**Five-axis desktop robot arm kit that can play a small glockenspiel**

**Who it is for**
- Hobbyists, school clubs and artists who want to build and program a real jointed arm. They assemble it at a table with hand tools.
- The glockenspiel tune is the demonstration.

**What it must do**
- Five powered axes and a gripper; each axis swings at least 160°.
- Carry 85 g at full reach.
- Reach at least 350 mm from shoulder to fingertips.
- Grip anything from a thin sheet to 45 mm wide, without the pads tilting.
- Play about 1.5 notes a second.
- One switch stops all motion.

**What it must fit**
- A bought glockenspiel: five bars 22 mm wide at 23.6 mm pitch, tops 16 mm above the table.
- A bought mallet: grip 12 × 20 × 30 mm, with a groove 10 mm wide in each side and 8.2 mm between the groove floors.
- A wooden stage, to which the arm is fixed from above.
- A computer with an RS-232 port.
- A 6 V supply for the motors, drawing no more than 48 W.

**Limits**
- Mass: 800 g at most, electronics included, without mains adapters.
- Fixed base with electronics: within 250 × 130 mm.
- Indoors, dry.

**Volume and cost**
- 500 kits a year.
- Parts and making: under €180 a kit. Tooling must pay back within the first year.

**Who makes it**
- A small educational-robot firm with a general workshop for metal, wood and plastics, printers, an electronics bench, and outside suppliers for moulding, casting, finishing, springs and hardware.

**Design reasoning**

**What full reach asks of each joint**

1. The worst case is the arm stretched level with 85 g in the fingers. I take links of 121 and 121 mm and a hand of 159 mm, 401 mm in all. The load sits 381 mm from the shoulder, 260 mm from the elbow and 139 mm from the wrist. Estimated link masses are 55 g for the upper arm, 145 g for the forearm, 50 g for the hand and 70 g for the gripper.

| Axis | Needed | Available, at ¾ of stall |
|---|---|---|
| Base | 0.22 N m of friction (item 6) | 0.40 |
| Shoulder | 0.47 + 0.35 × 9.81 × 0.121 + 0.03 ≈ 0.9 N m, less 0.3 from a spring | 0.80 |
| Elbow | 0.085 × 9.81 × 0.26 = 0.22, plus about 0.25 of own weight = 0.47 N m | 0.70 |
| Wrist | 0.12 + 0.07 = 0.19 N m | 0.40 |
| Roll | 85 g held 50 mm off axis: 0.04 N m | 0.22 |

**Motors at the joints or in the base**

2. Each joint is turned directly by the horn of a hobby servo, which brings motor, gears, bearings and position control in one bought case. The alternative puts the elbow servo in the turret with a belt. That takes 0.055 × 9.81 × 0.11 = 0.06 N m off the shoulder's 0.9, too little to pay for belt, pulleys and tensioner under the cost aim.

3. The elbow needs 0.47 N m and a standard servo holds 0.40, so the elbow gets a metal-geared servo in the same case. Base, shoulder and wrist keep the standard type; roll and grip use micro servos.

**A shoulder that lifts the whole arm**

4. Two standard servos share the shoulder. One metal-geared servo with the spring would just hold (0.58 of 0.70 N m), but would drive only one plate of the upper arm. The pair drives both plates and gives 0.80. Each has its own channel, so the outer one can be trimmed until they don't fight. The spring runs from a mast 20 mm above the axis to the upper arm. With the arm upright it has no moment; with the arm level it gives 0.45 N/mm × (81 − 44) mm × 19 mm = 0.32 N m, whichever way the arm leans.

5. Both servos screw to one bent channel of 2 mm aluminium 5052. It ties them to each other and to the base horn, so the turntable beneath carries no twist between them.

**Holding the turret down without a slewing ring**

6. If the turret sat only on its 24 mm horn, 0.9 N m would pull the horn with 0.9/0.012 − 5 = 70 N, where 5 N is the weight that stands on it. Five acetal glides on a 26 mm radius move the tipping edge out to 21 mm and cut this to 0.9/0.021 − 5 = 38 N. A slewing ring would take the pull off the horn altogether, but costs more than five turned pegs. With a friction coefficient of 0.2 the glides take 0.2 × 43 N × 26 mm = 0.22 N m. Each glide stands on a screw and is set to a gap of 0.05 mm.

**Links from flat sheet**

7. At 500 kits, moulds for the links would not pay back in a year. All 22 flat structural pieces and gripper levers are laser-cut polycarbonate, 3.2 mm thick except for the two 2.4 mm cranks. Aluminium of 1.5 mm weighs about the same per area (4.05 against 3.84 kg/m²), but needs deburring and anodising, so cost decides for plastic.

8. The upper arm's plates stand 50.8 mm apart. A servo takes 43.4 mm from back to horn face, and the other 7.4 mm holds a pivot opposite the horn. The forearm's plates are only 19 mm apart; its servos pass through windows in them, so the forearm turns inside both upper arm and hand.

9. The pivot is a moulded nylon tray that fits over the servo's back, which puts its journal in line with the shaft. It and the silicone finger sleeve are the only parts we mould, at 1,000 a year each.

**Fingers that stay parallel**

10. Plain scissor jaws 100 mm long would each tilt 13° at 45 mm of opening. I use two geared cranks of 30.5 mm, each with a pair of links as a parallelogram. Each crank carries four teeth of an 11-tooth, module 2 gear; the centres are 22 mm apart. The drive crank turns on its servo's horn; the other pivots are shoulder screws of 3.15 mm in reamed 3.2 mm holes.

11. Grip force is 0.22/(2 × 0.0305) = 3.6 N per finger. Holding 0.83 N then needs a friction coefficient of only 0.12. The sleeves are 10 mm thick and fill the mallet's grooves, so a stroke can't turn it.

**Board, power and moving leads**

12. The servo board stands behind the base on a carrier. Beside the base it would break the 130 mm width. It has plug places for 32 servos, seven in use and an eighth taken by the stop switch, and mounting holes for an RS-232 socket; the socket, controller and fuse are not drawn.

13. All seven servos stalled draw 4 × 1.1 + 2.0 + 2 × 0.75 = 7.9 A, or 47 W. Cutting the 6 V would stop powered motion only: with no brakes, the arm would sink. So the stop is a red toggle behind the two power switches, at which the controller freezes the pulses to all seven servos with the 6 V left on. Its contacts are closed while the arm plays, so a broken lead freezes the arm too. Moves go out in steps of at most 300°/s × 0.02 s = 6°, one every 20 ms, so that a freeze leaves no servo a long way to run. The switch in the 6 V feed stays, in case the controller fails. Logic has its own 9 V feed, with a different socket so that 9 V can't reach the servos. A 5 A fuse passes the short starting peak.

14. The forearm's leads hang in a bow before the elbow. With the inner shoulder servo's lead they then run down between the upper arm's spacers. Behind the turret the outer shoulder servo's lead joins them, and the bundle loops to a tie on the carrier with slack for shoulder and base.

**Making**
- Polycarbonate: laser; then tapping in the deck, gripper plate and drive crank, reaming for gripper pins, and light milling on the gripper plate and idle crank.
- Shoulder bracket: laser, bend, then drill and tap in one jig so that the servos line up; anodise.
- Glides: turned acetal. Blocks and clamp bars: sawn nylon bar, drilled in jigs and tapped where threaded.
- Pivots and sleeves: moulded.
- Servo board: two-layer FR4, etched and fitted with its parts.
- Bought: servos, horns, spacers, screws, spring, switches, sockets, cable ties.

**Assembly**
1. Put the spring's lower eye on its post on the bracket, then screw the turntable to the bracket.
2. Bolt the base servo to the deck, add glides and posts, and screw the turntable to the horn. Set and lock the glides from below while the bottom plate is still off.
3. Build the carrier and bolt it, then the deck's posts, to the bottom plate.
4. Fit the outer shoulder servo, the left arm plate, then the inner servo and spacers. Pull up the spring's free eye and fit its post.
5. Build the forearm round its servos, set it in, and close the right arm plate.
6. Close the hand round the wrist; clamp in the roll servo; add disc and gripper.
7. Tie the leads, trim the shoulder pair, screw down the base and teach the notes.

For service, the gripper comes off with its two block screws once its lead is unplugged.

**Check against the brief**
- Five axes and gripper, 160° each: met, 180° at each of the five. Some combinations hit the base, board or stage; only taught poses prevent that, so the controller must be made to refuse those combinations.
- 85 g at full reach: the torques above suffice for lifting, on estimated masses; how long the shoulder holds 0.6 of its 1.08 N m stall torque without overheating, the 38 N pull on the base horn and the bending of the roll servo's shaft are to be tested.
- Reach 350 mm: met, 401 mm with the mallet gripped and 380 mm with the fingers wide open.
- Grip 0 to 45 mm: met, from touching to 50 mm, with the links keeping the pads parallel.
- 1.5 notes a second: to be tested. The base step between the outermost bars, 22.5°, takes four steps of up to 6°, 4 × 0.02 = 0.08 s, but settling is unknown.
- One stop switch: to be tested. The red toggle is wired to the board, and the servos have the torque to hold the arm up once the pulses freeze. With 85 g at full reach the shoulder holds 0.9 − 0.3 = 0.6 of its 0.80 N m, the elbow 0.47 of 0.70 and the wrist 0.19 of 0.40. Whether the controller, which is not drawn, freezes the pulses, and how soon the arm then comes to rest, are to be tested once it is built. If the controller fails, the switch in the 6 V feed stops powered motion only, and the arm sinks: the buyer must be asked whether that will do, or brakes added.
- Glockenspiel, mallet, stage: met, with bar tops at 10 + 4 + 2 = 16 mm and 23.6 mm pitch, 10 mm sleeves in 10 mm grooves, and two ears outside the deck for wood screws from above. The notes take 22.5° of base travel.
- RS-232: not shown. The board has the socket's mounting holes, but its circuit must still be drawn, then tested with a computer.
- 6 V, 48 W: open. All stalled, 7.9 × 6 = 47 W leaves 1% on nominal currents; these must be measured, and the servos' moves staggered if they run over.
- 800 g: not yet certain. The estimate is about 770 g, of which 700 g is pieces with their fasteners, 50 g leads, and 20 g is allowed for the socket, controller and fuse; to be weighed, since only 30 g is left, and the carrier lightened if it is over.
- 250 × 130 mm: met, 223 × 116 mm over the plates, with the leads inside 130 mm.
- Indoor use: met; nothing is sealed.
- Table assembly with hand tools: met for all that is screwed, pushed on or tied; the wires at switches and sockets must come soldered.
- Cost and tooling payback: not costed. Parts and making must be priced against €180, and the two moulds against one year's kits. Sheet parts, hobby servos and only two moulded parts serve it.

Weak spots that stay open:
- The base horn alone holds the turret down; if it fails its pull test, a slewing ring must go in.
- Glide friction leaves the base 0.18 N m at full reach, so the controller must slow stretched swings.
- The roll servo's own shaft carries the gripper; if it bends too far, the disc needs a bearing.
- The mallet drops if the fingers open; the controller must keep them shut during a tune.
- The servos report no position to the computer; the buyer is still to say if it is needed.

design.py (build123d, millimetres) builds the pieces and their assembly, and ends with product, the parts list, where each made piece names the folder of its shop programs. Its other words: bodies: what moves as one, the first standing still; joins: how the copies of a body hold; joints: a tree, each at 0 in the pose drawn; loops: pins that close a linkage; couples: gears, screws, belts and cables; springs: their two ends; cables: drawn only; order: each copy with the way it comes from, and how far; show: about six seconds of the product at work; stands: false if it is held, hung or bolted down; mounted: what a wall, door or bench holds; yearly: how many are made in a year; spec: the ratings, loads, sizes and flows of such a product; drives: what moves each axis; tools: tool points with their payload. Part 1 of 3:

FILE: design.py
"""Five-axis hobby servo arm with a geared parallel gripper, holding a mallet over a glockenspiel."""
import math

from build123d import *


# ---------------------------------------------------------------- sheet and fasteners
T = 3.2  # 1/8 inch polycarbonate
THREAD, PITCH = 2.85, 0.635  # 4-40 UNC
CLEAR = 3.1  # clearance hole for 4-40
TAP_DRILL = 2.25
HEX = 6.35  # spacers, across flats
NUT_FLATS, NUT_H = 4.8, 2.8  # small-pattern lock nuts: their socket passes beside a servo's case
WASHER, PIVOT_WASHER = 0.5, 0.8
SHORT, MEDIUM, LONG, LONGER, LONGEST, CLAMP_SCREW = 6.35, 9.5, 12.7, 15.9, 19.0, 22.2  # screws, 1/4 to 7/8 inch
RECESS_D, RECESS_DEPTH = 5.6, 1.3  # sinks a button head below the gears
BAR = 6.35  # square nylon bar for blocks
TAPPING_CLEAR, TAPPING_PILOT = 2.4, 1.7  # No. 2 tapping screws
TAB_PLAY, HUB_PLAY = 0.4, 0.3
TIE_W, TIE_T = 2.5, 1.0  # cable ties

# ---------------------------------------------------------------- standard servo: z along the shaft, 0 under the flange
SERVO_L, SERVO_W, SERVO_BACK, SERVO_TOP = 40.4, 19.6, 26.6, 10.0
SERVO_MID = 10.0  # shaft to the middle of the case
FLANGE_L, FLANGE_T = 54.0, 2.5
FLANGE_HOLES = [(SERVO_MID + x, y) for x in (-24, 24) for y in (-5, 5)]  # standard servo pattern, 48 x 10
GROMMET_LIP, GROMMET_WAIST, GROMMET_D = 0.6, 4.4, 6.2  # as squeezed
EYELET_D, EYELET_RIM = 3.4, 0.2  # its rim lies on the plate, and the nut or screw head stops on its other end
SERVO_SEAT = FLANGE_T + GROMMET_LIP + EYELET_RIM  # the face of the plate that carries it
SERVO_BOSS, SPLINE_D, SPLINE_TOP = 12.0, 5.8, 15.2
HORN_D, HORN_T, HORN_TOP, HORN_R = 24.0, 2.2, 16.8, 8.4
HORN_HOLE = 6.3  # gives way to the horn's screw, and runs on a pivot
LEAD_Z = -23.0
WINDOW_PLAY = 0.6
NOTCH_L, NOTCH_W = 5.5, 4.0  # passes the grommet of its lead and the wires bent over

# ---------------------------------------------------------------- micro servo
MICRO_L, MICRO_W, MICRO_BACK, MICRO_TOP, MICRO_MID = 29.0, 13.0, 19.3, 9.7, 7.0
MICRO_FLANGE_L, MICRO_FLANGE_T = 40.0, 2.0
MICRO_HOLES = [(MICRO_MID + x, 0) for x in (-17.8, 17.8)]
MICRO_BOSS_D, MICRO_BOSS, MICRO_SPLINE_TOP = 11.0, 10.9, 13.8
MICRO_HORN_T, MICRO_HORN_TOP, MICRO_HUB = 1.8, 16.3, 7.0
ROLL_HORN_D, ROLL_HORN_R = 19.0, 7.0
MICRO_LEAD_Z = -16.5
COVER_SHARE, COVER_AT, COVER_INSET, COVER_CORNER = 0.82, 0.7, 1.2, 0.35  # the raised gear cover of either servo
HORN_FLOOR = 0.8  # under the head of a horn's screw

# ---------------------------------------------------------------- the pose
BASE_TURN, ELBOW_BEND, WRIST_BEND, ROLL, CRANK_ANGLE = 26, 95, 85, 10, 16

# ---------------------------------------------------------------- base
BASE_D, POST_R, POST_L, POSTS = 101.6, 44.5, 38.1, 6
FOOT_H, FRONT_FEET = 3.2, [(-27.0, -27.0), (27.0, -27.0)]  # rubber feet, two more under the ears
DECK_Z = T + POST_L
TABLE_D = 89.0
TABLE_Z = FOOT_H + DECK_Z - SERVO_SEAT + HORN_TOP
GLIDE_R, GLIDE_D, GLIDE_ANGLES = 26.0, 6.4, range(-90, 270, 72)
GLIDE_H, GLIDE_CHAMFER, GLIDE_THREAD, GLIDE_DRILL = 9.0, 1.0, 6.8, 7.9
GLIDE_GAP = 0.05  # each is screwed up against a feeler once the turntable is on, and locked by its nut
GLIDE_Z = TABLE_Z - FOOT_H - GLIDE_GAP - GLIDE_H
EAR_R, EAR_W, EAR_ANGLES, STAGE_HOLE_D = 57.0, 16.0, (40, 170), 4.5  # two ears outside the deck, clear of leads and servos, for No. 8 wood screws into the stage

# ---------------------------------------------------------------- shoulder
SHOULDER_Y, SHOULDER_UP = 5.0, 14.8
SHOULDER_Z = TABLE_Z + T + SHOULDER_UP
BRACKET_T, BRACKET_BEND, BEND_RELIEF, PRONG_W, PRONG_H = 2.0, 2.0, 0.5, 8.5, 25.0
PRONG_Y = [SHOULDER_Y + SERVO_MID + s * (SERVO_L + WINDOW_PLAY + PRONG_W) / 2 for s in (-1, 1)]
FLOOR_HOLES = [(-34.0, -8.0), (-34.0, 22.0), (-2.0, 38.0)]  # their screws' heads pass outside the glides
TABLE_HORN_HOLES = [(0, -HORN_R), (0, HORN_R), (-HORN_R, 0)]
MAST_KNEE, SPRING_RISE = 14.5, 20.0  # above the shoulder's axis
SPRING_D, SPRING_WIRE, SPRING_COILS, SPRING_X = 7.0, 0.8, 38, -35.6  # no moment when the arm is upright, 0.3 N m of help when it lies level to either side
SPRING_POST_L, STANDOFF_D = 7.9, 4.8

# ---------------------------------------------------------------- upper arm and forearm: x along the link, z along its axes
LINK = 121.0
INSIDE = 50.8  # between the plates of the upper arm, and of the hand
HALF = INSIDE / 2
ARM_W = 24.0
ARM_SPACERS = [(LINK / 2 + x, y) for x in (-12.7, 12.7) for y in (7.6, -7.6)]
SERVO_Z = HALF - HORN_TOP
OUTER_SERVO_Z = -HALF - T - HORN_TOP
BRACKET_X = (OUTER_SERVO_Z + SERVO_SEAT, SERVO_Z - GROMMET_LIP - EYELET_RIM)  # its outer faces; each servo is screwed on from its own side
SPRING_ANCHOR = (SHOULDER_Y - SPRING_RISE * ARM_SPACERS[2][1] / ARM_SPACERS[2][0], SHOULDER_UP + SPRING_RISE)  # in line with the axis and the upper front spacer
FORE_INSIDE, FORE_H, WAIST_H, FORE_CORNER = 19.0, 27.0, 21.0, 5.0
FORE_TAIL, FORE_NOSE = 37.8, 17.8
WAIST, WAIST_RUN = (25.0, 80.0), 9.0
FORE_SPACERS = [(21.0, 0), (80.0, 0)]
FORE_RIGHT = SERVO_Z + SERVO_SEAT
FORE_LEFT = FORE_RIGHT - FORE_INSIDE
PIVOT_WALL, PIVOT_BOSS, JOURNAL_D, JOURNAL_CHAMFER, END_PLAY, DRAFT, PIN_DRAFT = 2.0, 8.0, 6.0, 0.3, 0.2, 1, 0.5
TRAY_PLAY, TRAY_GAP, TRAY_DEPTH = 0.1, 0.5, 2.5  # round and behind the servo's back
PIVOT_Z = SERVO_Z - SERVO_BACK - TRAY_GAP
LEG_D, LEG_L, LEG_PILOT = 6.0, FORE_LEFT - T - PIVOT_Z, 2.4  # for No. 4 tapping screws
LEGS = [(-x, -y) for x, y in (FLANGE_HOLES[0], FLANGE_HOLES[3])]
PIVOT_SHOULDER = PIVOT_Z + HALF - END_PLAY
PIVOT_L = PIVOT_SHOULDER + T + 2 * END_PLAY

# ---------------------------------------------------------------- hand: x down from the wrist, y to the rear
HAND_L, HAND_NECK, HAND_FRONT, HAND_REAR = 47.0, 26.0, 2.0, 14.8
CROSS_Y, CROSS_TOP, CROSS_BOTTOM = 4.6, 24.5, 51.5
TAB_X, TAB_W, HAND_PITCH = 35.0, 9.5, 16.8
HAND_SPACERS = [(TAB_X + s * HAND_PITCH / 2, CROSS_Y + T + HEX / 2) for s in (-1, 1)]
ROLL_SERVO_X, ROLL_Y, ROLL_SIDE = 21.5 + MICRO_BACK, -2.7, 5.0  # the shaft lies off the middle of its case
SERVO_BLOCK_L, SERVO_BLOCK_HOLE = 11.0, CROSS_Y - ROLL_Y  # a block over each flange of the roll servo
CLAMP_L = 26.0  # the screw through each bar draws block and cross plate onto the flats of both spacers
CLAMP_AT = [(ROLL_SERVO_X - BAR / 2, ROLL_SIDE - x) for x, _ in MICRO_HOLES]

# ---------------------------------------------------------------- gripper: x across, y up from the top of its plate, z to the front
DISC_D, DISC_TAB = 38.1, 21.0
BLOCK_L, BLOCK_X, BLOCK_HOLE = 13.0, 10.5, 3.3  # corner blocks between disc and plate
DISC_SCREWS = [(s * (BLOCK_X + BLOCK_HOLE), (T + BAR) / 2) for s in (-1, 1)]
BLOCK_SCREWS = [(s * (BLOCK_X - BLOCK_HOLE), -BAR / 2) for s in (-1, 1)]
MODULE, TEETH, PRESSURE, BACKLASH = 2, 11, 25, 0.2
GEAR_X, GEAR_Y, HUB_R = MODULE * TEETH / 2, -14.3, 11.4
CRANK, LINK_W = 30.5, 7.5
LINK_OFFSET = (-6.0, -19.0)  # from a crank's pivots to those of its links
CRANK_T = 2.4  # 3/32 inch sheet, which fits between the plate and the servo's own horn
TIP_STEP, TIP_STEP_R, TIP_STEP_W, TIP_STEP_ARC = 0.7, 10.5, 4.0, (-70, -197)  # in the front of the idle crank's teeth, which pass under the arms of the cross horn
PIN_HOLE, PIN_D, PIN_THREAD_L, PIN_HEAD_D, PIN_HEAD_H = 3.2, 3.15, 4.0, 6.35, 1.6  # 1/8 inch shoulder screws in reamed holes
CRANK_PIN, LINK_PIN = 6.35, 11.1  # their shoulders set the end play
LAYER = T / 2 + WASHER  # underside of the cranks and the front links
GRIP_SERVO_Z = LAYER + CRANK_T + MICRO_HORN_T - MICRO_HORN_TOP
STANDOFF_L = -T / 2 - MICRO_FLANGE_T - GRIP_SERVO_Z  # 1/4 inch
POCKET_DEPTH, POCKET_PLAY = 1.5, 0.3  # behind the plate, for the servo's gear cover
POCKET_X, POCKET_L, POCKET_W = -GEAR_X - COVER_AT * MICRO_MID, COVER_SHARE * MICRO_L + 2 * POCKET_PLAY, MICRO_W - COVER_INSET + 2 * POCKET_PLAY
POCKET_R = COVER_CORNER * MICRO_W + POCKET_PLAY
CROSS_HORN_TURN, CROSS_HORN_HOLES, CRANK_THREAD, CRANK_PITCH = 15, [(7.5, 0), (0, -7.5)], 1.6, 0.35  # M1.6 passes the horn's holes as sold
GRIPPER_OUTLINE = [(17.5, 0), (-27, 0), (-35, -6), (-40, GEAR_Y), (-35.5, -21), (-31, -24.5), (-12, -24.5), (-9.5, -35.5), (0, -44), (9.5, -35.5), (12, -26), (17.5, -20)]
FINGER_X, FINGER_W, FINGER_L = -7.0, 9.0, 55.0
SLEEVE_W, SLEEVE_T, SLEEVE_R, SLEEVE_L, SLEEVE_TOP, SLEEVE_STRETCH = 17.0, 10.0, 2.0, 22.0, -24.4, 0.7  # the sleeves meet 2.6 mm before the fingers are shut

# ---------------------------------------------------------------- electronics behind the base
BOARD_L, BOARD_W, BOARD_T, BOARD_Y, BOARD_LIFT = 76.2, 58.4, 1.6, 107.0, 15.9
BOARD_HOLES, BOARD_HOLE_D = [(x, y) for x in (-34.3, 34.3) for y in (-25.4, 25.4)], 3.2
SERIAL_HOLES = [(-28.9, y) for y in (-12.5, 12.5)]  # board locks of the DE-9 socket
PIN = 2.54  # servo headers: ground outside, 6 V in the middle, signal inside
HEADERS = [(x, y) for y in (-24.1, 24.1) for x in (-19.05, -6.35, 6.35, 19.05)]
HEADER_H, PLUG_H, CHANNELS = 2.5, 14.0, 7
COUPLING_L, COUPLING_W, COUPLING_T = 26.0, 9.0, 4.0
TERMINALS, TERMINAL_PITCH = [(32.5, -9.0), (32.5, 9.0)], 5.08  # 6 V and 9 V
CARRIER_W, CARRIER_END, TONGUE_W, TONGUE_Y, FLARE_Y = 78.0, 172.0, 30.0, (28.0, 47.0), 57.0
CARRIER_HOLES = [(-8.0, 36.0), (8.0, 36.0)]
RELIEF_X, RELIEF_Y, BUNDLE_D = -24.0, 66.0, 9.4  # where the arm's leads are tied to the carrier
PANEL_Y, PANEL_W = 156.0, 32.0
CARRIER_FEET = [(-22.0, PANEL_Y), (22.0, PANEL_Y)]
PANEL_HOLES = [(-34.3, 0), (34.3, 0)]
SWITCH_X, SOCKET_X = (-7.0, 7.0), (-21.0, 21.0)
STOP_AT = (0.0, 10.9)  # the stop switch, turned across behind the power switches
PANEL_Z = 2 * T + FORE_INSIDE

# ---------------------------------------------------------------- props
GRIP_W, GRIP_H, GRIP_L, GRIP_STICK = 12.0, 20.0, 30.0, 5.0
GRIP_WAIST = 8.2  # between two grooves in which the sleeves lie, so that a stroke can't turn the mallet
STICK_D, STICK_L, STICK_IN, STICK_PLAY = 3.5, 114.0, 20.0, 0.05
COLLAR_D, COLLAR_L = 8.0, 5.0
BALL_D, BALL_HOLE = 15.0, 9.5
MALLET_AT, MALLET_RISE = (0, -80.0, 22.0), 5
CHIME_AT, CHIME_TURN = (42.5, -202.0), 12.5
BAR_LENGTHS, BAR_W, BAR_T, BAR_PITCH, BAR_HOLE = (72, 74, 76, 79, 82), 22.0, 2.0, 23.6, 5.0
PIN_SHARE = 0.32  # a bar's pins, from its middle, as a share of its length
FRAME_L, FRAME_W, FRAME_H = 143.0, (60.0, 76.0), 10.0
END_BLOCK, SEAM = 10.0, 0.4
TROUGH_L, TROUGH_W, TROUGH_DEPTH = 112.0, 18.0, 6.0  # sound trough under the bars
CORD_D, CORD_L, CORD_Y, CORD_SPREAD = 4.0, 134.0, 17.8, 1.5
NAIL_D, NAIL_DEPTH, CAP_D, CAP_H = 1.8, 8.0, 6.0, 6.5
BAR_X = [(k - 2) * BAR_PITCH for k in range(len(BAR_LENGTHS))]
BAR_PINS = [(x, s * round(PIN_SHARE * length, 1)) for x, length in zip(BAR_X, BAR_LENGTHS) for s in (-1, 1)]

UP = (Align.CENTER, Align.CENTER, Align.MIN)
DOWN = (Align.CENTER, Align.CENTER, Align.MAX)
FLIP = Rot(180, 0, 0)
AROUND = Rot(0, 0, 180)


def polar(radius, degrees):
    return radius * math.cos(math.radians(degrees)), radius * math.sin(math.radians(degrees))


POST_AT = [polar(POST_R, k * 360 / POSTS) for k in range(POSTS)]
GLIDE_AT = [polar(GLIDE_R, a) for a in GLIDE_ANGLES]
STAGE_HOLES = [polar(EAR_R, a) for a in EAR_ANGLES]
PRONG_HOLES = [(SHOULDER_Y + x, SHOULDER_UP + y) for x, y in FLANGE_HOLES]
LINK_PIVOT = (GEAR_X + LINK_OFFSET[0], GEAR_Y + LINK_OFFSET[1])
GRIP_SERVO_HOLES = [(-GEAR_X - x, GEAR_Y) for x, _ in MICRO_HOLES]
PLATE_PIVOTS = [(GEAR_X, GEAR_Y), LINK_PIVOT, (-LINK_PIVOT[0], LINK_PIVOT[1])]


# ================================================================ shared sketches
def holes(points, d):
    """Round cut-outs, as a sketch to subtract."""
    with BuildSketch() as sketch:
        with Locations(*points):
            Circle(d / 2)
    return sketch.sketch


def servo_bay():
    """Window and flange holes for a standard servo whose shaft is at the origin, with a notch for its lead."""
    with BuildSketch() as sketch:
        with Locations((SERVO_MID, 0)):
            RectangleRounded(SERVO_L + WINDOW_PLAY, SERVO_W + WINDOW_PLAY, 1)
        with Locations((SERVO_MID - SERVO_L / 2, 0)):
            RectangleRounded(2 * NOTCH_L, NOTCH_W, 1.5)
        with Locations(*FLANGE_HOLES):
            Circle(CLEAR / 2)
    return sketch.sketch


def horn_seat():
    """Centre hole and two screw holes for a standard horn."""
    with BuildSketch() as sketch:
        Circle(HORN_HOLE / 2)
        with Locations((0, -HORN_R), (0, HORN_R)):
            Circle(TAPPING_CLEAR / 2)
    return sketch.sketch


def spline_section():
    """The servos' 24-tooth output spline."""
    with BuildSketch() as sketch:
        Polygon(*[polar(SPLINE_D / 2 - 0.25 * (k % 2), k * 7.5) for k in range(48)], align=None)
    return sketch.sketch


def gear_tooth():
    """One involute tooth along +x, each flank an arc through three of its points."""
    base, root, tip = GEAR_X * math.cos(math.radians(PRESSURE)), GEAR_X - 1.25 * MODULE, GEAR_X + 0.9 * MODULE
    involute = lambda r: math.tan(math.acos(base / r)) - math.acos(base / r)
    half = lambda r: math.degrees((math.pi * MODULE - BACKLASH) / (4 * GEAR_X) + involute(GEAR_X) - involute(r))
    with BuildSketch() as sketch:
        with BuildLine():
            for s in (-1, 1):
                Line(polar(root - 0.5, s * half(base)), polar(base, s * half(base)))
                ThreePointArc(*[polar(r, s * half(r)) for r in (base, GEAR_X + 0.2, tip)])
            ThreePointArc(polar(tip, -half(tip)), (tip, 0), polar(tip, half(tip)))
            Line(polar(root - 0.5, -half(base)), polar(root - 0.5, half(base)))
        make_face()
    return sketch.sketch


def crank_outline(side, tooth_angles):
    """A round hub with a toothed sector on that side, and an arm along +x."""
    tooth = gear_tooth()
    with BuildSketch() as sketch:
        Circle(HUB_R)
        Polygon((0, 0), *[polar(2 * HUB_R, side * a) for a in (54, 105, 155, 206)][::side], align=None, mode=Mode.SUBTRACT)
        Circle(GEAR_X - 1.25 * MODULE)
        for angle in tooth_angles:
            add(tooth, rotation=side * angle)
        with Locations((CRANK / 2, 0)):
            SlotCenterToCenter(CRANK, LINK_W)
        with Locations((CRANK, 0)):
            Circle(PIN_HOLE / 2, mode=Mode.SUBTRACT)
    return sketch.sketch


def tangent_point(radius, point, side):
    """Where a line from the point touches a circle about the origin."""
    return polar(radius, math.degrees(math.atan2(point[1], point[0]) + side * math.acos(radius / math.hypot(*point))))


# ================================================================ base
def make_bottom_plate():
    with BuildPart() as part:
        with BuildSketch() as sketch:
            Circle(BASE_D / 2)
            for x, y in STAGE_HOLES:
                SlotCenterPoint((x / 2, y / 2), (x, y), EAR_W)
            fillet([v for v in sketch.vertices() if abs(math.hypot(v.X, v.Y) - BASE_D / 2) < 0.01 and abs(v.Y) > 1], 5)
            add(holes(STAGE_HOLES, STAGE_HOLE_D), mode=Mode.SUBTRACT)
            add(holes(POST_AT + CARRIER_HOLES, CLEAR), mode=Mode.SUBTRACT)
        extrude(amount=T)
    return part.part


def make_deck():
    with BuildPart() as part:
        with BuildSketch():
            Circle(BASE_D / 2)
            add(servo_bay(), rotation=90, mode=Mode.SUBTRACT)
            add(holes(POST_AT, CLEAR), mode=Mode.SUBTRACT)
            add(holes(GLIDE_AT, THREAD), mode=Mode.SUBTRACT)
        extrude(amount=T)
    return part.part


def make_glide():
    with BuildPart() as part:
        Cylinder(GLIDE_D / 2, GLIDE_H, align=UP)
        chamfer(part.edges().sort_by(Axis.Z)[-1], GLIDE_CHAMFER)
        Cylinder(THREAD / 2, GLIDE_THREAD, align=UP, mode=Mode.SUBTRACT)
        Cylinder(TAP_DRILL / 2, GLIDE_DRILL, align=UP, mode=Mode.SUBTRACT)
    return part.part


def make_turntable():
    with BuildPart() as part:
        with BuildSketch():
            Circle(TABLE_D / 2)
            Circle(HORN_HOLE / 2, mode=Mode.SUBTRACT)
            add(holes(TABLE_HORN_HOLES, TAPPING_CLEAR), mode=Mode.SUBTRACT)
            add(holes(FLOOR_HOLES, CLEAR), mode=Mode.SUBTRACT)
        extrude(amount=T)
    return part.part


def make_shoulder_bracket():
    """A channel that ties both servos to each other and to the base's horn: a floor and four tapped prongs, one of which rises to a mast for the spring."""
    outer = BRACKET_BEND + BRACKET_T
    middle, flat = sum(BRACKET_X) / 2, BRACKET_X[1] - BRACKET_X[0] - 2 * outer
    top, knee = PRONG_H - PRONG_W / 2, (PRONG_Y[0], SHOULDER_UP + MAST_KNEE)
    with BuildPart() as part:
        with BuildSketch():
            with Locations((middle, sum(PRONG_Y) / 2)):
                Rectangle(flat - 2 * BEND_RELIEF, PRONG_Y[1] - PRONG_Y[0])
        extrude(amount=BRACKET_T)
        with BuildSketch(*[Plane.XZ.offset(-y) for y in PRONG_Y]):
            with Locations((middle, outer)):
                SlotCenterToCenter(flat, 2 * outer)
                SlotCenterToCenter(flat, 2 * BRACKET_BEND, mode=Mode.SUBTRACT)
                Rectangle(flat + 2 * outer, outer, align=(Align.CENTER, Align.MAX), mode=Mode.INTERSECT)
        extrude(amount=PRONG_W / 2, both=True)
        for x, tops in ((BRACKET_X[0], (knee[1], top)), (BRACKET_X[1] - BRACKET_T, (top, top))):
            with BuildSketch(Plane.YZ.offset(x)):
                for y, z in zip(PRONG_Y, tops):
                    with Locations((y, outer)):
                        Rectangle(PRONG_W, z - outer, align=(Align.CENTER, Align.MIN))
                    with Locations((y, z)):
                        Circle(PRONG_W / 2)
                if x == BRACKET_X[0]:
                    SlotCenterPoint([(a + b) / 2 for a, b in zip(knee, SPRING_ANCHOR)], SPRING_ANCHOR, PRONG_W)
                add(holes(PRONG_HOLES + [SPRING_ANCHOR], THREAD), mode=Mode.SUBTRACT)
            extrude(amount=BRACKET_T)
        with BuildSketch():
            add(holes(FLOOR_HOLES, THREAD))
            add(holes(TABLE_HORN_HOLES, TAPPING_CLEAR))
        extrude(amount=BRACKET_T, mode=Mode.SUBTRACT)
    return part.part


def make_carrier():
    half = [(TONGUE_W / 2, TONGUE_Y[0]), (TONGUE_W / 2, TONGUE_Y[1]), (CARRIER_W / 2, FLARE_Y), (CARRIER_W / 2, CARRIER_END)]
    with BuildPart() as part:
        with BuildSketch() as sketch:
            Polygon(*half, *[(-x, y) for x, y in half[::-1]], align=None)
            fillet(sketch.vertices(), 4)
            add(holes(CARRIER_HOLES + [(x, BOARD_Y + y) for x, y in BOARD_HOLES] + [(x, PANEL_Y) for x, _ in PANEL_HOLES], CLEAR), mode=Mode.SUBTRACT)
            with Locations(*[(RELIEF_X, RELIEF_Y + s * (BUNDLE_D + TIE_T) / 2) for s in (-1, 1)]):
                Rectangle(TIE_W + 1, T, mode=Mode.SUBTRACT)
        extrude(amount=T)
    return part.part


def make_switch_panel():
    with BuildPart() as part:
        with BuildSketch():
            RectangleRounded(CARRIER_W, PANEL_W, 4)
            add(holes(PANEL_HOLES, CLEAR), mode=Mode.SUBTRACT)
            add(holes([(x, 0) for x in SWITCH_X] + [STOP_AT], 6.3), mode=Mode.SUBTRACT)
            add(holes([(x, 0) for x in SOCKET_X], 8.2), mode=Mode.SUBTRACT)
        extrude(amount=T)
    return part.part


def make_servo_board():
    with BuildPart() as part:
        with BuildSketch():
            Rectangle(BOARD_L, BOARD_W)
            add(holes(BOARD_HOLES + SERIAL_HOLES, BOARD_HOLE_D), mode=Mode.SUBTRACT)
        extrude(amount=BOARD_T)
    return part.part


# ================================================================ arm
def make_upper_arm_plate():
    with BuildPart() as part:
        with BuildSketch():
            with Locations((LINK / 2, 0)):
                SlotCenterToCenter(LINK, ARM_W)
            for x in (0, LINK):
                add(Pos(x, 0) * horn_seat(), mode=Mode.SUBTRACT)
            add(holes(ARM_SPACERS, CLEAR), mode=Mode.SUBTRACT)
        extrude(amount=T)
    return part.part


def make_forearm_plate():
    half = [(-FORE_TAIL, FORE_H / 2), (WAIST[0] - WAIST_RUN, FORE_H / 2), (WAIST[0], WAIST_H / 2), (WAIST[1], WAIST_H / 2), (WAIST[1] + WAIST_RUN, FORE_H / 2), (LINK + FORE_NOSE, FORE_H / 2)]
    with BuildPart() as part:
        with BuildSketch() as sketch:
            Polygon(*[(x, -y) for x, y in half], *half[::-1], align=None)
            fillet(sketch.vertices(), FORE_CORNER)
            for x in (0, LINK):
                add(Pos(x, 0) * AROUND * servo_bay(), mode=Mode.SUBTRACT)
            add(holes(FORE_SPACERS, CLEAR), mode=Mode.SUBTRACT)
        extrude(amount=T)
    return part.part


def make_pivot():
    """A tray that fits over a servo's back, which puts its journal in line with the shaft; its two legs are screwed to the left forearm plate."""
    length, width = SERVO_L + 2 * TRAY_PLAY, SERVO_W + 2 * TRAY_PLAY
    outside = Plane.XY.offset(PIVOT_WALL)
    with BuildPart() as part:
        with BuildSketch(outside):
            with Locations((-SERVO_MID, 0)):
                RectangleRounded(length + 2 * PIVOT_WALL, width + 2 * PIVOT_WALL, 3.5)
        extrude(amount=-PIVOT_WALL - TRAY_DEPTH, taper=DRAFT)
        with BuildSketch(outside):
            add(holes(LEGS, LEG_D))
        extrude(amount=-PIVOT_WALL - LEG_L, taper=DRAFT)
        with BuildSketch():
            with Locations((-SERVO_MID, 0)):
                RectangleRounded(length, width, 1.5)
        extrude(amount=-TRAY_DEPTH, mode=Mode.SUBTRACT)
        fillet(part.faces().filter_by(Plane.XY).filter_by_position(Axis.Z, -0.1, 0.1).edges(), TRAY_GAP)
        with BuildSketch(outside):
            Circle(PIVOT_BOSS / 2)
        extrude(amount=PIVOT_SHOULDER - PIVOT_WALL, taper=DRAFT)
        fillet(part.edges().filter_by(GeomType.CIRCLE).filter_by(lambda e: (e.arc_center - outside.origin).length < 0.1), PIVOT_WALL / 2)
        Cylinder(JOURNAL_D / 2, PIVOT_L, align=UP)
        chamfer(part.edges().sort_by(Axis.Z)[-1], JOURNAL_CHAMFER)
        Hole(LEG_PILOT / 2)
        with BuildSketch(Plane.XY.offset(-LEG_L)):
            add(holes(LEGS, LEG_PILOT))
        extrude(amount=LEG_L + PIVOT_WALL, taper=PIN_DRAFT, mode=Mode.SUBTRACT)
    return part.part


def make_hand_plate():
    front, rear = (HAND_NECK, HAND_FRONT), (HAND_NECK, HAND_REAR)
    with BuildPart() as part:
        with BuildSketch() as sketch:
            Circle(ARM_W / 2)
            Polygon(tangent_point(ARM_W / 2, front, -1), front, (HAND_L, HAND_FRONT), (HAND_L, HAND_REAR), rear, tangent_point(ARM_W / 2, rear, 1), align=None)
            fillet(sketch.vertices().group_by(Axis.X)[-1], 2)
            add(horn_seat(), mode=Mode.SUBTRACT)
            add(holes(HAND_SPACERS, CLEAR), mode=Mode.SUBTRACT)
            with Locations((TAB_X, CROSS_Y + T / 2)):
                Rectangle(TAB_W + TAB_PLAY, T + TAB_PLAY, mode=Mode.SUBTRACT)
        extrude(amount=T)
    return part.part


def make_cross_plate():
    """x runs down the hand and y across it."""
    with BuildPart() as part:
        with BuildSketch():
            with Locations(((CROSS_TOP + CROSS_BOTTOM) / 2, 0)):
                RectangleRounded(CROSS_BOTTOM - CROSS_TOP, INSIDE - TAB_PLAY, 1)
            with Locations((TAB_X, 0)):
                RectangleRounded(TAB_W, INSIDE + 2 * T, 0.5)
            add(holes(CLAMP_AT, CLEAR), mode=Mode.SUBTRACT)
        extrude(amount=T)
    return part.part


def make_clamp_bar():
    with BuildPart() as part:
        Box(CLAMP_L, BAR, BAR)
        Hole(CLEAR / 2)
    return part.part


def make_servo_block():
    """Tapped along its length for the clamp screw, and across for a flange of the roll servo."""
    with BuildPart() as part:
        Box(BAR, BAR, SERVO_BLOCK_L, align=UP)
        with Locations(Pos(0, 0, 0), Pos(0, 0, SERVO_BLOCK_HOLE) * Rot(0, 90, 0)):
            Hole(THREAD / 2)
    return part.part


# ================================================================ gripper
def make_corner_block():
    """Drilled for the screw into the gripper plate and, at right angles, tapped for the roll disc."""
    with BuildPart() as part:
        Box(BLOCK_L, BAR, BAR)
        with Locations((-BLOCK_HOLE, 0, 0)):
            Hole(CLEAR / 2)
        with Locations(Pos(BLOCK_HOLE, 0, 0) * Rot(90, 0, 0)):
            Hole(THREAD / 2)
    return part.part


def make_roll_disc():
    with BuildPart() as part:
        with BuildSketch():
            Circle(DISC_D / 2)
            Rectangle(DISC_TAB + TAB_PLAY, T + TAB_PLAY, mode=Mode.SUBTRACT)
            add(holes(DISC_SCREWS, CLEAR), mode=Mode.SUBTRACT)
            add(holes([(0, -ROLL_HORN_R), (0, ROLL_HORN_R)], TAPPING_CLEAR), mode=Mode.SUBTRACT)
        extrude(amount=T)
    return part.part


def make_gripper_plate():
    with BuildPart() as part:
        with BuildSketch() as sketch:
            Polygon(*GRIPPER_OUTLINE, align=None)
            fillet([v for v in sketch.vertices() if v.X < GRIPPER_OUTLINE[0][0] or v.Y < 0], 3)
            RectangleRounded(DISC_TAB, 2 * (T - TAB_PLAY), 0.5)
            add(holes([(-GEAR_X, GEAR_Y)], MICRO_BOSS_D + WINDOW_PLAY), mode=Mode.SUBTRACT)
            add(holes(GRIP_SERVO_HOLES, CLEAR), mode=Mode.SUBTRACT)
            add(holes(PLATE_PIVOTS, PIN_HOLE), mode=Mode.SUBTRACT)
            add(holes(BLOCK_SCREWS, THREAD), mode=Mode.SUBTRACT)
        extrude(amount=T)
        with Locations((*GRIP_SERVO_HOLES[0], T)):
            Hole(RECESS_D / 2, RECESS_DEPTH)
        with BuildSketch():
            with Locations((POCKET_X, GEAR_Y)):
                RectangleRounded(POCKET_L, POCKET_W, POCKET_R)
        extrude(amount=POCKET_DEPTH, mode=Mode.SUBTRACT)
    return part.part


MESH = 90 + CRANK_ANGLE  # from a crank's arm to the line of centres
CRANK_THREADS_AT = [tuple(Vector(x, y).rotate(Axis.Z, CROSS_HORN_TURN))[:2] for x, y in CROSS_HORN_HOLES]


def make_drive_crank():
    with BuildPart() as part:
        with BuildSketch():
            add(crank_outline(1, [MESH + k * 360 / TEETH for k in (-1, 0, 1, 2)]))
            Circle((MICRO_HUB + HUB_PLAY) / 2, mode=Mode.SUBTRACT)
        extrude(amount=CRANK_T)
        with Locations(*CRANK_THREADS_AT):
            Hole(CRANK_THREAD / 2)
    return part.part


def make_idle_crank():
    with BuildPart() as part:
        with BuildSketch():
            add(crank_outline(-1, [MESH + (k + 0.5) * 360 / TEETH for k in (-1, 0, 1, 2)]))
            Circle(PIN_HOLE / 2, mode=Mode.SUBTRACT)
        extrude(amount=CRANK_T)
        with BuildSketch(Plane.XY.offset(CRANK_T)):
            with BuildLine() as arc:
                CenterArc((0, 0), TIP_STEP_R + TIP_STEP_W / 2, TIP_STEP_ARC[0], TIP_STEP_ARC[1] - TIP_STEP_ARC[0])
            SlotArc(arc.edge(), TIP_STEP_W)
        extrude(amount=-TIP_STEP, mode=Mode.SUBTRACT)
    return part.part


def make_finger_link():
    with BuildPart() as part:
        with BuildSketch():
            with Locations((CRANK / 2, 0)):
                SlotCenterToCenter(CRANK, LINK_W)
            add(holes([(0, 0), (CRANK, 0)], PIN_HOLE), mode=Mode.SUBTRACT)
        extrude(amount=T)
    return part.part


def make_finger():
    knee, tip = (FINGER_X, LINK_OFFSET[1]), (FINGER_X, FINGER_W / 2 - FINGER_L)
    with BuildPart() as part:
        with BuildSketch():
            for a, b in (((0, 0), knee), (knee, tip)):
                SlotCenterPoint(((a[0] + b[0]) / 2, (a[1] + b[1]) / 2), b, FINGER_W)
            add(holes([(0, 0), LINK_OFFSET], PIN_HOLE), mode=Mode.SUBTRACT)
        extrude(amount=T)
    return part.part


def make_finger_sleeve():
    with BuildPart() as part:
        with BuildSketch():
            RectangleRounded(SLEEVE_W, SLEEVE_T, SLEEVE_R)
            RectangleRounded(FINGER_W - SLEEVE_STRETCH, T - SLEEVE_STRETCH, 0.5, mode=Mode.SUBTRACT)  # stretched over the finger
        extrude(amount=SLEEVE_L)
    return part.part


# ================================================================ props
def make_mallet_grip():
    with BuildPart() as part:
        with BuildSketch():
            RectangleRounded(GRIP_W, GRIP_H, 4)
        extrude(amount=-GRIP_L)
        with Locations((0, GRIP_STICK - GRIP_H / 2, 0)):
            Hole((STICK_D + STICK_PLAY) / 2, STICK_IN)
        with BuildSketch(Plane(Pos(0, GRIP_STICK - GRIP_H / 2, 0) * Rot(90 + MALLET_RISE, 0, 0))):
            with Locations(*[(s * (GRIP_WAIST + SLEEVE_W) / 2, -MALLET_AT[2]) for s in (-1, 1)]):
                RectangleRounded(SLEEVE_W, SLEEVE_T, SLEEVE_R)
        extrude(amount=GRIP_H, both=True, mode=Mode.SUBTRACT)
    return part.part


def make_mallet_stick():
    with BuildPart() as part:
        Cylinder(STICK_D / 2, STICK_L, align=UP)
    return part.part


def make_mallet_collar():
    with BuildPart() as part:
        Cylinder(COLLAR_D / 2, COLLAR_L, align=UP)
        chamfer(part.edges().sort_by(Axis.Z)[-1], 1.2)
        Hole((STICK_D + STICK_PLAY) / 2)
    return part.part


def make_mallet_head():
    with BuildPart() as part:
        Sphere(BALL_D / 2)
        with Locations((0, 0, BALL_HOLE - BALL_D / 2)):
            Cylinder((STICK_D + STICK_PLAY) / 2, BALL_HOLE, align=DOWN, mode=Mode.SUBTRACT)
    return part.part


FRAME_OUTLINE = [(-FRAME_L / 2, -FRAME_W[0] / 2), (FRAME_L / 2, -FRAME_W[1] / 2), (FRAME_L / 2, FRAME_W[1] / 2), (-FRAME_L / 2, FRAME_W[0] / 2)]


def make_glockenspiel_frame():
    with BuildPart() as part:
        with BuildSketch():
            Polygon(*FRAME_OUTLINE, align=None)
        extrude(amount=FRAME_H)
        with BuildSketch(Plane.XY.offset(FRAME_H)):
            SlotOverall(TROUGH_L, TROUGH_W)
        extrude(amount=-TROUGH_DEPTH, mode=Mode.SUBTRACT)
        with Locations(*[(x, y, FRAME_H) for x, y in BAR_PINS]):
            Hole(NAIL_D / 2, NAIL_DEPTH)
        with BuildSketch():
            with Locations((FRAME_L / 2 - END_BLOCK, 0)):
                Rectangle(SEAM, FRAME_W[1])
                Rectangle(SEAM, FRAME_W[1] - (FRAME_W[1] - FRAME_W[0]) * END_BLOCK / FRAME_L - 2 * SEAM, mode=Mode.SUBTRACT)
        extrude(amount=FRAME_H, mode=Mode.SUBTRACT)
        with Locations((FRAME_L / 2 - END_BLOCK, 0, FRAME_H)):
            Box(SEAM, FRAME_W[1], SEAM, align=DOWN, mode=Mode.SUBTRACT)
    return part.part


def make_tone_bar(length):
    with BuildPart() as part:
        with BuildSketch():
            RectangleRounded(BAR_W, length, 1)
            add(holes([(0, s * round(PIN_SHARE * length, 1)) for s in (-1, 1)], BAR_HOLE), mode=Mode.SUBTRACT)
        extrude(amount=BAR_T)
    return part.part


def make_tone_bar_a():
    return make_tone_bar(BAR_LENGTHS[0])


def make_tone_bar_b():
    return make_tone_bar(BAR_LENGTHS[1])


def make_tone_bar_c():
    return make_tone_bar(BAR_LENGTHS[2])


def make_tone_bar_d():
    return make_tone_bar(BAR_LENGTHS[3])


def make_tone_bar_e():
    return make_tone_bar(BAR_LENGTHS[4])


# ================================================================ bought: servos
def servo_case(length, width, back, top, middle, flange_l, flange_t, boss_d, boss_top, lead_z):
    """Three-part case with its seams, stepped gear cover, flange, four case screws and the lead's grommet."""
    step = 0.16 * top
    with BuildPart() as part:
        with BuildSketch(Plane.XY.offset(-back)):
            with Locations((middle, 0)):
                RectangleRounded(length, width, 1.5)
        extrude(amount=back + top - step)
        chamfer(part.edges().group_by(Axis.Z)[0] + part.edges().group_by(Axis.Z)[-1], 0.5)
        with BuildSketch(Plane.XY.offset(top - step)):
            with Locations((COVER_AT * middle, 0)):
                RectangleRounded(COVER_SHARE * length, width - COVER_INSET, COVER_CORNER * width)
        extrude(amount=step)
        Cylinder(boss_d / 2, boss_top, align=UP)
        with BuildSketch(Plane.XY.offset(0.2 * back - back), Plane.XY.offset(-3)):
            with Locations((middle, 0)):
                Rectangle(length + 1, width + 1)
                RectangleRounded(length - 0.6, width - 0.6, 1.2, mode=Mode.SUBTRACT)
        extrude(amount=0.3, mode=Mode.SUBTRACT)
        with BuildSketch():
            with Locations((middle, 0)):
                RectangleRounded(flange_l, width - 0.8, 1.5)
        extrude(amount=flange_t)
        with Locations((middle - length / 2, 0, lead_z)):
            Box(3, 3.6, 2.4)
        with BuildSketch(Plane.XY.offset(-back)):
            with Locations((middle, 0)):
                with GridLocations(length - 5, width - 5, 2, 2):
                    Circle(1.7)
                    Circle(1.4, mode=Mode.SUBTRACT)
                    Rectangle(1.8, 0.4)
        extrude(amount=0.8, mode=Mode.SUBTRACT)
        with Locations((0, 0, boss_top)):
            Hole(3.05, 7)
    return part.part


def make_standard_servo():
    with BuildPart() as part:
        add(servo_case(SERVO_L, SERVO_W, SERVO_BACK, SERVO_TOP, SERVO_MID, FLANGE_L, FLANGE_T, 13, SERVO_BOSS, LEAD_Z))
        with BuildSketch():
            add(holes(FLANGE_HOLES, GROMMET_WAIST))
            with Locations(*[(x + math.copysign(2, x), y) for x, y in FLANGE_HOLES]):
                Rectangle(4, 2.6)
        extrude(amount=FLANGE_T, mode=Mode.SUBTRACT)
    return part.part


def make_micro_servo():
    with BuildPart() as part:
        add(servo_case(MICRO_L, MICRO_W, MICRO_BACK, MICRO_TOP, MICRO_MID, MICRO_FLANGE_L, MICRO_FLANGE_T, MICRO_BOSS_D, MICRO_BOSS, MICRO_LEAD_Z))
        with BuildSketch():
            add(holes(MICRO_HOLES, CLEAR))
        extrude(amount=MICRO_FLANGE_T, mode=Mode.SUBTRACT)
    return part.part


def make_servo_output(boss_top, spline_top, screw_d):
    with BuildPart() as part:
        with Locations((0, 0, boss_top)):
            Cylinder(3, 6.95, align=DOWN)
        extrude(Pos(0, 0, boss_top) * spline_section(), spline_top - boss_top)
        with Locations((0, 0, spline_top)):
            Hole(screw_d / 2, 7)
    return part.part


def horn(plate, hub_d, boss_top, spline_top, top, thickness, head_d):
    """A horn's plate on its splined hub, with the recess for its screw."""
    with BuildPart() as part:
        extrude(Pos(0, 0, top) * plate, -thickness)
        with Locations((0, 0, top)):
            Cylinder(hub_d / 2, top - boss_top - 0.3, align=DOWN)
            Hole(head_d / 2 + 0.2, top - spline_top - HORN_FLOOR)
            Hole(head_d / 4 + 0.15)
        extrude(spline_section(), spline_top, mode=Mode.SUBTRACT)
    return part.part


def make_round_horn(d, hole_r, *sizes):
    with BuildSketch() as plate:
        Circle(d / 2)
        with PolarLocations(hole_r, 4):
            Circle(TAPPING_PILOT / 2, mode=Mode.SUBTRACT)
    return horn(plate.sketch, *sizes)


def make_cross_horn():
    with BuildSketch() as plate:
        Circle(5.5)
        SlotOverall(26, 5.6)
        SlotOverall(21, 5.6, rotation=90)
        with PolarLocations(CROSS_HORN_HOLES[0][0], 4):
            Circle(TAPPING_PILOT / 2, mode=Mode.SUBTRACT)
        add(holes([(-11, 0), (11, 0)], TAPPING_PILOT), mode=Mode.SUBTRACT)
    return horn(plate.sketch, MICRO_HUB, MICRO_BOSS, MICRO_SPLINE_TOP, MICRO_HORN_TOP, MICRO_HORN_T, 4)


def make_grommet():
    with BuildPart() as part:
        with Locations((0, 0, -GROMMET_LIP), (0, 0, FLANGE_T)):
            Cylinder(GROMMET_D / 2, GROMMET_LIP, align=UP)
        Cylinder(GROMMET_WAIST / 2, FLANGE_T, align=UP)
        Hole(EYELET_D / 2)
    return part.part


def make_eyelet():
    with BuildPart() as part:
        with Locations((0, 0, SERVO_SEAT)):
            Cylinder(GROMMET_D / 2, EYELET_RIM, align=DOWN)
            Cylinder(EYELET_D / 2, SERVO_SEAT + GROMMET_LIP, align=DOWN)
        Hole(1.5)
    return part.part


# ================================================================ bought: fasteners
def make_screw(length, head="cap"):
    """4-40 screw with a hexagon socket: cap or button head."""
    rim, top, key = {"cap": (2.3, 2.85, 2.4), "button": (2.7, 1.5, 1.6)}[head]
    r = THREAD / 2
    with BuildPart() as part:
        with BuildSketch(Plane.XZ):
            with BuildLine():
                Polyline((0, top), (0, -length), (r - 0.3, -length), (r, 0.3 - length), (r, 0))
                if head == "cap":
                    Polyline((r, 0), (rim, 0), (rim, top - 0.3), (rim - 0.3, top), (0, top))
                else:
                    Polyline((r, 0), (rim, 0), (rim, 0.3))
                    RadiusArc((rim, 0.3), (1.1, top), -3)
                    Line((1.1, top), (0, top))
            make_face()
        revolve(axis=Axis.Z)
        with BuildSketch(Plane.XY.offset(top)):
            RegularPolygon(key / 2, 6, major_radius=False)
        extrude(amount=-0.6 * key, mode=Mode.SUBTRACT)
    return part.part


def make_shoulder_screw(length):
    """Low head, ground shoulder and a 4-40 end, whose nut is drawn tight against the shoulder."""
    with BuildPart() as part:
        Cylinder(THREAD / 2, length + PIN_THREAD_L, align=DOWN)
        Cylinder(PIN_D / 2, length, align=DOWN)
        Cylinder(PIN_HEAD_D / 2, PIN_HEAD_H, align=UP)
        chamfer(part.edges().sort_by(Axis.Z)[0], 0.3)
        fillet(part.edges().sort_by(Axis.Z)[-1], 0.8)
        with BuildSketch(Plane.XY.offset(PIN_HEAD_H)):
            RegularPolygon(1, 6, major_radius=False)
        extrude(amount=-1.2, mode=Mode.SUBTRACT)
    return part.part


def make_pan_screw(d, length, head_d, head_h, point=0.3):
    """Cross-recessed pan head; a tapping screw has a longer point."""
    with BuildPart() as part:
        Cylinder(head_d / 2, head_h, align=UP)
        fillet(part.edges().sort_by(Axis.Z)[-1], 0.55 * head_h)
        Cylinder(d / 2, length - point, align=DOWN)
        with Locations(Pos(0, 0, point - length) * FLIP):
            Cone(d / 2, d / 2 - min(point, 0.4 * d), point, align=UP)
        with Locations((0, 0, head_h)):
            Box(d, 0.5, 1.0, align=DOWN, mode=Mode.SUBTRACT)
            Box(0.5, d, 1.0, align=DOWN, mode=Mode.SUBTRACT)
    return part.part


def make_hexagon(flats, length, bore):
    """Panel nuts and threaded spacers."""
    with BuildPart() as part:
        with BuildSketch():
            RegularPolygon(flats / 2, 6, major_radius=False, rotation=30)
            Circle(bore / 2, mode=Mode.SUBTRACT)
        extrude(amount=length)
    return part.part


def make_lock_nut():
    with BuildPart() as part:
        Cylinder(NUT_FLATS / 2 - 0.1, NUT_H, align=UP)
        fillet(part.edges().sort_by(Axis.Z)[-1], 0.5)
        add(make_hexagon(NUT_FLATS, 2.0, THREAD))
        Hole(THREAD / 2)
    return part.part


def make_ring(outside, bore, length):
    """Washers, plain spacers and cords."""
    with BuildPart() as part:
        Cylinder(outside / 2, length, align=UP)
        Hole(bore / 2)
    return part.part


def make_foot(height, bore):
    with BuildPart() as part:
        with Locations(FLIP):
            Cone(6, 5.2, height, align=UP)
        if bore:
            Hole(bore / 2)
    return part.part


def make_balance_spring(length):
    """Extension spring with its hooks in line, stretched to that length between their crowns."""
    r, rise = (SPRING_D - SPRING_WIRE) / 2, 3.7
    hook = [(-r * math.cos(a), 0, r - r * math.sin(a)) for a in [k * math.pi / 6 for k in range(-1, 6)]]
    hook += [(r * math.sin(a), r * math.cos(a), r + rise * math.cos(a)) for a in [math.pi / 2 - k * math.pi / 6 for k in range(3)]]
    steps, start = 8 * SPRING_COILS, r + rise
    coils = [(*polar(r, 90 + 45 * k), start + (length - 2 * start) * k / steps) for k in range(steps + 1)]
    with BuildPart() as part:
        with BuildLine() as wire:
            Spline(*hook, *coils, *[(-x, y, length - z) for x, y, z in hook[::-1]])
        with BuildSketch(Plane(wire.line @ 0, z_dir=wire.line % 0)):
            Circle(SPRING_WIRE / 2)
        sweep()
    return part.part


def make_tie(length, width, corner):
    """A cable tie drawn tight round a rectangle, its head on the +y side."""
    with BuildPart() as part:
        with BuildSketch():
            RectangleRounded(length + 2 * TIE_T, width + 2 * TIE_T, corner + TIE_T)
            with Locations((0, width / 2)):
                Rectangle(4, 3.4, align=(Align.CENTER, Align.MIN))
            RectangleRounded(length, width, corner, mode=Mode.SUBTRACT)
        extrude(amount=TIE_W / 2, both=True)
    return part.part


# ================================================================ bought: electrics
def make_toggle_switch():
    """z = 0 is the panel's underside."""
    with BuildPart() as part:
        Box(8, 13, 9.5, align=DOWN)
        Cylinder(3, 8.5, align=UP)
        with Locations(Pos(0, 0, 7.5) * Rot(7, 0, 0)):
            Cone(1.2, 1.6, 10, align=UP)
        with Locations((0, -4.7, -9.5), (0, 0, -9.5)):
            Box(2, 0.8, 4, align=DOWN)
    return part.part


def make_socket(plug_d, plug_bore):
    """For a DC barrel plug; z = 0 is the panel's face."""
    with BuildPart() as part:
        Cylinder(5, 2, align=UP)
        Cylinder(4, 11, align=DOWN)
        with Locations((0, 0, 2)):
            Hole(plug_d / 2 + 0.1, 9.5)
        with Locations((0, 0, 0.5)):
            Cylinder(plug_bore / 2 - 0.05, 8, align=DOWN)
        with Locations((0, -2.5, -11), (0, 2.5, -11)):
            Box(2, 0.5, 4, align=DOWN)
    return part.part


def make_servo_header():
    with BuildPart() as part:
        Box(4 * PIN, 3 * PIN, HEADER_H, align=UP)
        with GridLocations(PIN, PIN, 4, 3):
            Box(0.64, 0.64, HEADER_H + 6, align=UP)
    return part.part


def make_servo_plug():
    with BuildPart() as part:
        Box(PIN - 0.04, 3 * PIN, PLUG_H, align=UP)
        chamfer(part.edges().filter_by(Axis.Z).group_by(Axis.X)[-1], 0.5)
        with GridLocations(0, PIN, 1, 3):
            Box(0.6, 0.6, 7, align=UP, mode=Mode.SUBTRACT)
    return part.part


def make_lead_coupling():
    """A servo's plug in the shrouded socket of an extension."""
    with BuildPart() as part:
        Box(PIN, 3 * PIN, COUPLING_L, align=UP)
        with Locations((0, 0, 5)):
            Box(COUPLING_T, COUPLING_W, COUPLING_L - 8, align=UP)
    return part.part


def make_terminal():
    """Two-way screw terminal, its mouths toward +x."""
    with BuildPart() as part:
        Box(9.8, 2 * TERMINAL_PITCH, 13.8, align=UP)
        chamfer(part.edges().filter_by(Axis.Y).group_by(Axis.Z)[-1], 2)
        with Locations(*[(0, s * TERMINAL_PITCH / 2, 13.8) for s in (-1, 1)]):
            Hole(1.9, 3)
        with Locations(*[(4.9, s * TERMINAL_PITCH / 2, 4) for s in (-1, 1)]):
            Box(8, 3, 3.4, mode=Mode.SUBTRACT)
    return part.part


def make_nail():
    with BuildPart() as part:
        Cylinder(1.6, 0.6, align=UP)
        Cylinder(NAIL_D / 2, CAP_H + BAR_T + CORD_D + NAIL_DEPTH - 1, align=DOWN)
    return part.part


def make_pin_cap():
    """Rubber sleeve whose neck stands in a bar's hole and whose head keeps the bar on."""
    with BuildPart() as part:
        with Locations((0, 0, CORD_D + BAR_T + 0.5)):
            Cylinder(CAP_D / 2, CAP_H - 0.5, align=UP)
        fillet(part.edges().filter_by(GeomType.CIRCLE), 1)
        Cylinder(BAR_HOLE / 2 - 0.4, CORD_D + BAR_T + 1, align=UP)
        Hole(NAIL_D / 2)
    return part.part


# ================================================================ where things stand
BASE = Pos(0, 0, FOOT_H) * Rot(0, 0, BASE_TURN)
TABLE = Pos(0, 0, TABLE_Z)
UPPER = Plane((0, SHOULDER_Y, SHOULDER_Z), x_dir=(0, 0, 1), z_dir=(1, 0, 0)).location
ELBOW = UPPER * Pos(LINK, 0, 0)
FORE = ELBOW * Rot(0, 0, ELBOW_BEND)
WRIST = FORE * Pos(LINK, 0, 0)
HAND = WRIST * Rot(0, 0, WRIST_BEND)

CROSS = HAND * Plane((0, CROSS_Y, 0), x_dir=(1, 0, 0), z_dir=(0, -1, 0)).location
CLAMPS = [CROSS * Pos(x, y, 0) for x, y in CLAMP_AT]
ROLL_SERVO = HAND * Plane((ROLL_SERVO_X, ROLL_Y, ROLL_SIDE), x_dir=(0, 0, -1), z_dir=(1, 0, 0)).location
ROLL_HORN = ROLL_SERVO * Rot(0, 0, -ROLL)
GRIPPER = HAND * Plane((ROLL_SERVO_X + MICRO_HORN_TOP + T, ROLL_Y, ROLL_SIDE), x_dir=(0, 0, 1), z_dir=(0, -1, 0)).location * Rot(0, ROLL, 0)
DISC = GRIPPER * Rot(-90, 0, 0)
GRIP_SERVO = GRIPPER * Pos(-GEAR_X, GEAR_Y, GRIP_SERVO_Z) * AROUND
CRANKS = [GRIPPER * Pos(s * GEAR_X, GEAR_Y, 0) * Rot(0, 0, s * CRANK_ANGLE - 90) for s in (-1, 1)]
LINKS = [GRIPPER * Pos(s * LINK_PIVOT[0], LINK_PIVOT[1], 0) * Rot(0, 0, s * CRANK_ANGLE - 90) for s in (-1, 1)]
KNUCKLE = Vector(GEAR_X, GEAR_Y) + Vector(*polar(CRANK, CRANK_ANGLE - 90))
FINGERS = [GRIPPER * Rot(0, turn, 0) * Pos(KNUCKLE) for turn in (180, 0)]
CROSS_HORN = CRANKS[0] * Pos(0, 0, GRIP_SERVO_Z) * Rot(0, 0, CROSS_HORN_TURN)
MALLET = GRIPPER * Pos(MALLET_AT) * Rot(-MALLET_RISE, 0, 0)
BALL = MALLET * Pos(0, 0, STICK_L - STICK_IN + BALL_D / 2 - BALL_HOLE)
CHIME = Pos(*CHIME_AT, 0) * Rot(0, 0, CHIME_TURN)
BOARD = BASE * Pos(0, BOARD_Y, 2 * T + BOARD_LIFT)
PLUGS = [BOARD * Pos(HEADERS[n // 4][0] + (n % 4 - 1.5) * PIN, HEADERS[0][1], BOARD_T + HEADER_H) for n in range(CHANNELS)]
PLUGS += [BOARD * Pos(HEADERS[4][0] + 1.5 * PIN, HEADERS[4][1], BOARD_T + HEADER_H) * AROUND]  # the stop switch's, in the rear row
PANEL = BASE * Pos(0, PANEL_Y, PANEL_Z)
STOP = PANEL * Pos(*STOP_AT, 0) * Rot(0, 0, 90)

# Standard servos and their horns: base, outer shoulder, inner shoulder, elbow, wrist
SERVOS = [BASE * Pos(0, 0, DECK_Z - SERVO_SEAT) * Rot(0, 0, 90),
          *[UPPER * Pos(0, 0, z) * Rot(0, 0, -90) for z in (OUTER_SERVO_Z, SERVO_Z)],
          *[joint * Pos(0, 0, SERVO_Z) * AROUND for joint in (FORE, WRIST)]]
HORNS = [Pos(0, 0, TABLE_Z - HORN_TOP), UPPER * Pos(0, 0, OUTER_SERVO_Z), *[link * Pos(0, 0, SERVO_Z) for link in (UPPER, ELBOW, HAND)]]
MOUNTS = [[servo * Pos(x, y, 0) for x, y in FLANGE_HOLES] for servo in SERVOS]
MOUNTS[2] = [place * Pos(0, 0, FLANGE_T) * FLIP for place in MOUNTS[2]]  # the inner shoulder servo has its prongs behind the flange
PLATE_MOUNTS, PRONG_MOUNTS = MOUNTS[0] + MOUNTS[3] + MOUNTS[4], MOUNTS[1] + MOUNTS[2]
BRACKET = TABLE * Pos(0, 0, T)
GLIDES = [BASE * Pos(x, y, GLIDE_Z) for x, y in GLIDE_AT]
PIVOTS = [joint * Pos(0, 0, PIVOT_Z) * FLIP for joint in (FORE, WRIST)]
CROSS_SPACERS = [UPPER * Pos(*p) for p in ARM_SPACERS] + [HAND * Pos(*p) * Rot(0, 0, 90) for p in HAND_SPACERS]
PEGS = [CROSS_SPACERS[2] * Pos(0, 0, -HALF - T) * FLIP, BRACKET * Pos(BRACKET_X[0] + BRACKET_T, *SPRING_ANCHOR) * Rot(0, 90, 0)]  # the spring's posts on the arm and on the mast
SHORT_PIVOTS = [CRANKS[1], *[crank * Pos(CRANK, 0, 0) for crank in CRANKS]]
LONG_PIVOTS = [link * Pos(x, 0, 0) for x in (0, CRANK) for link in LINKS]
SPRING_ENDS = [Vector(SPRING_X, peg.position.Y, peg.position.Z) for peg in PEGS[::-1]]
SPRING_WAY = (SPRING_ENDS[1] - SPRING_ENDS[0]).normalized()
SPRING_FROM, SPRING_TO = [end + SPRING_WAY * s * ((STANDOFF_D + SPRING_WIRE) / 2 + 0.05) for end, s in zip(SPRING_ENDS, (-1, 1))]
SPRING = Plane(SPRING_FROM, x_dir=Vector(1, 0, 0).cross(SPRING_WAY), z_dir=SPRING_WAY).location

# Extension couplings, z the way from servo to board: grip and roll over the forearm and wrist under it hang on their leads; inner shoulder and elbow are tied to the lower spacers
COUPLINGS = [*[FORE * Pos(79, y, 1) * Rot(0, 0, 4) * Plane((0, 0, 0), x_dir=(0, 1, 0), z_dir=(-1, 0, 0)).location for y in (-19.2, -13.6)],
             FORE * Pos(14, 12, 0) * Rot(0, 0, -8) * Rot(-74, 0, 0),
             *[UPPER * Pos(x + (HEX + COUPLING_W) / 2, y, -12) * Rot(0, 0, 90) for x, y in ARM_SPACERS[:2]]]
BUNCH_D, BUNCH_Z = 6.6, 6.5  # the forearm's four leads, tied across under the upper front spacer
BUNCH = UPPER * Pos(ARM_SPACERS[2][0] - (HEX + BUNCH_D) / 2, ARM_SPACERS[2][1], BUNCH_Z)


if __name__ == "__main__":
    cap = {length: make_screw(length) for length in (MEDIUM, LONG, LONGER, LONGEST, CLAMP_SCREW)}
    button = {length: make_screw(length, "button") for length in (SHORT, MEDIUM, LONG, LONGER)}
    nut, washer, pivot_washer = make_lock_nut(), make_ring(7, 3.2, WASHER), make_ring(9, 3.2, PIVOT_WASHER)
    post, long_spacer, spacer, low_spacer = [make_hexagon(HEX, length, THREAD) for length in (POST_L, INSIDE, FORE_INSIDE, BOARD_LIFT)]
    standoff, spring_post = make_ring(STANDOFF_D, 3.0, STANDOFF_L), make_ring(STANDOFF_D, 3.0, SPRING_POST_L)
    servo, output, grommet, eyelet = make_standard_servo(), make_servo_output(SERVO_BOSS, SPLINE_TOP, 2.5), make_grommet(), make_eyelet()
    micro, micro_output = make_micro_servo(), make_servo_output(MICRO_BOSS, MICRO_SPLINE_TOP, 2)
    servo_horn = make_round_horn(HORN_D, HORN_R, 9, SERVO_BOSS, SPLINE_TOP, HORN_TOP, HORN_T, 5)
    roll_horn = make_round_horn(ROLL_HORN_D, ROLL_HORN_R, MICRO_HUB, MICRO_BOSS, MICRO_SPLINE_TOP, MICRO_HORN_TOP, MICRO_HORN_T, 4)
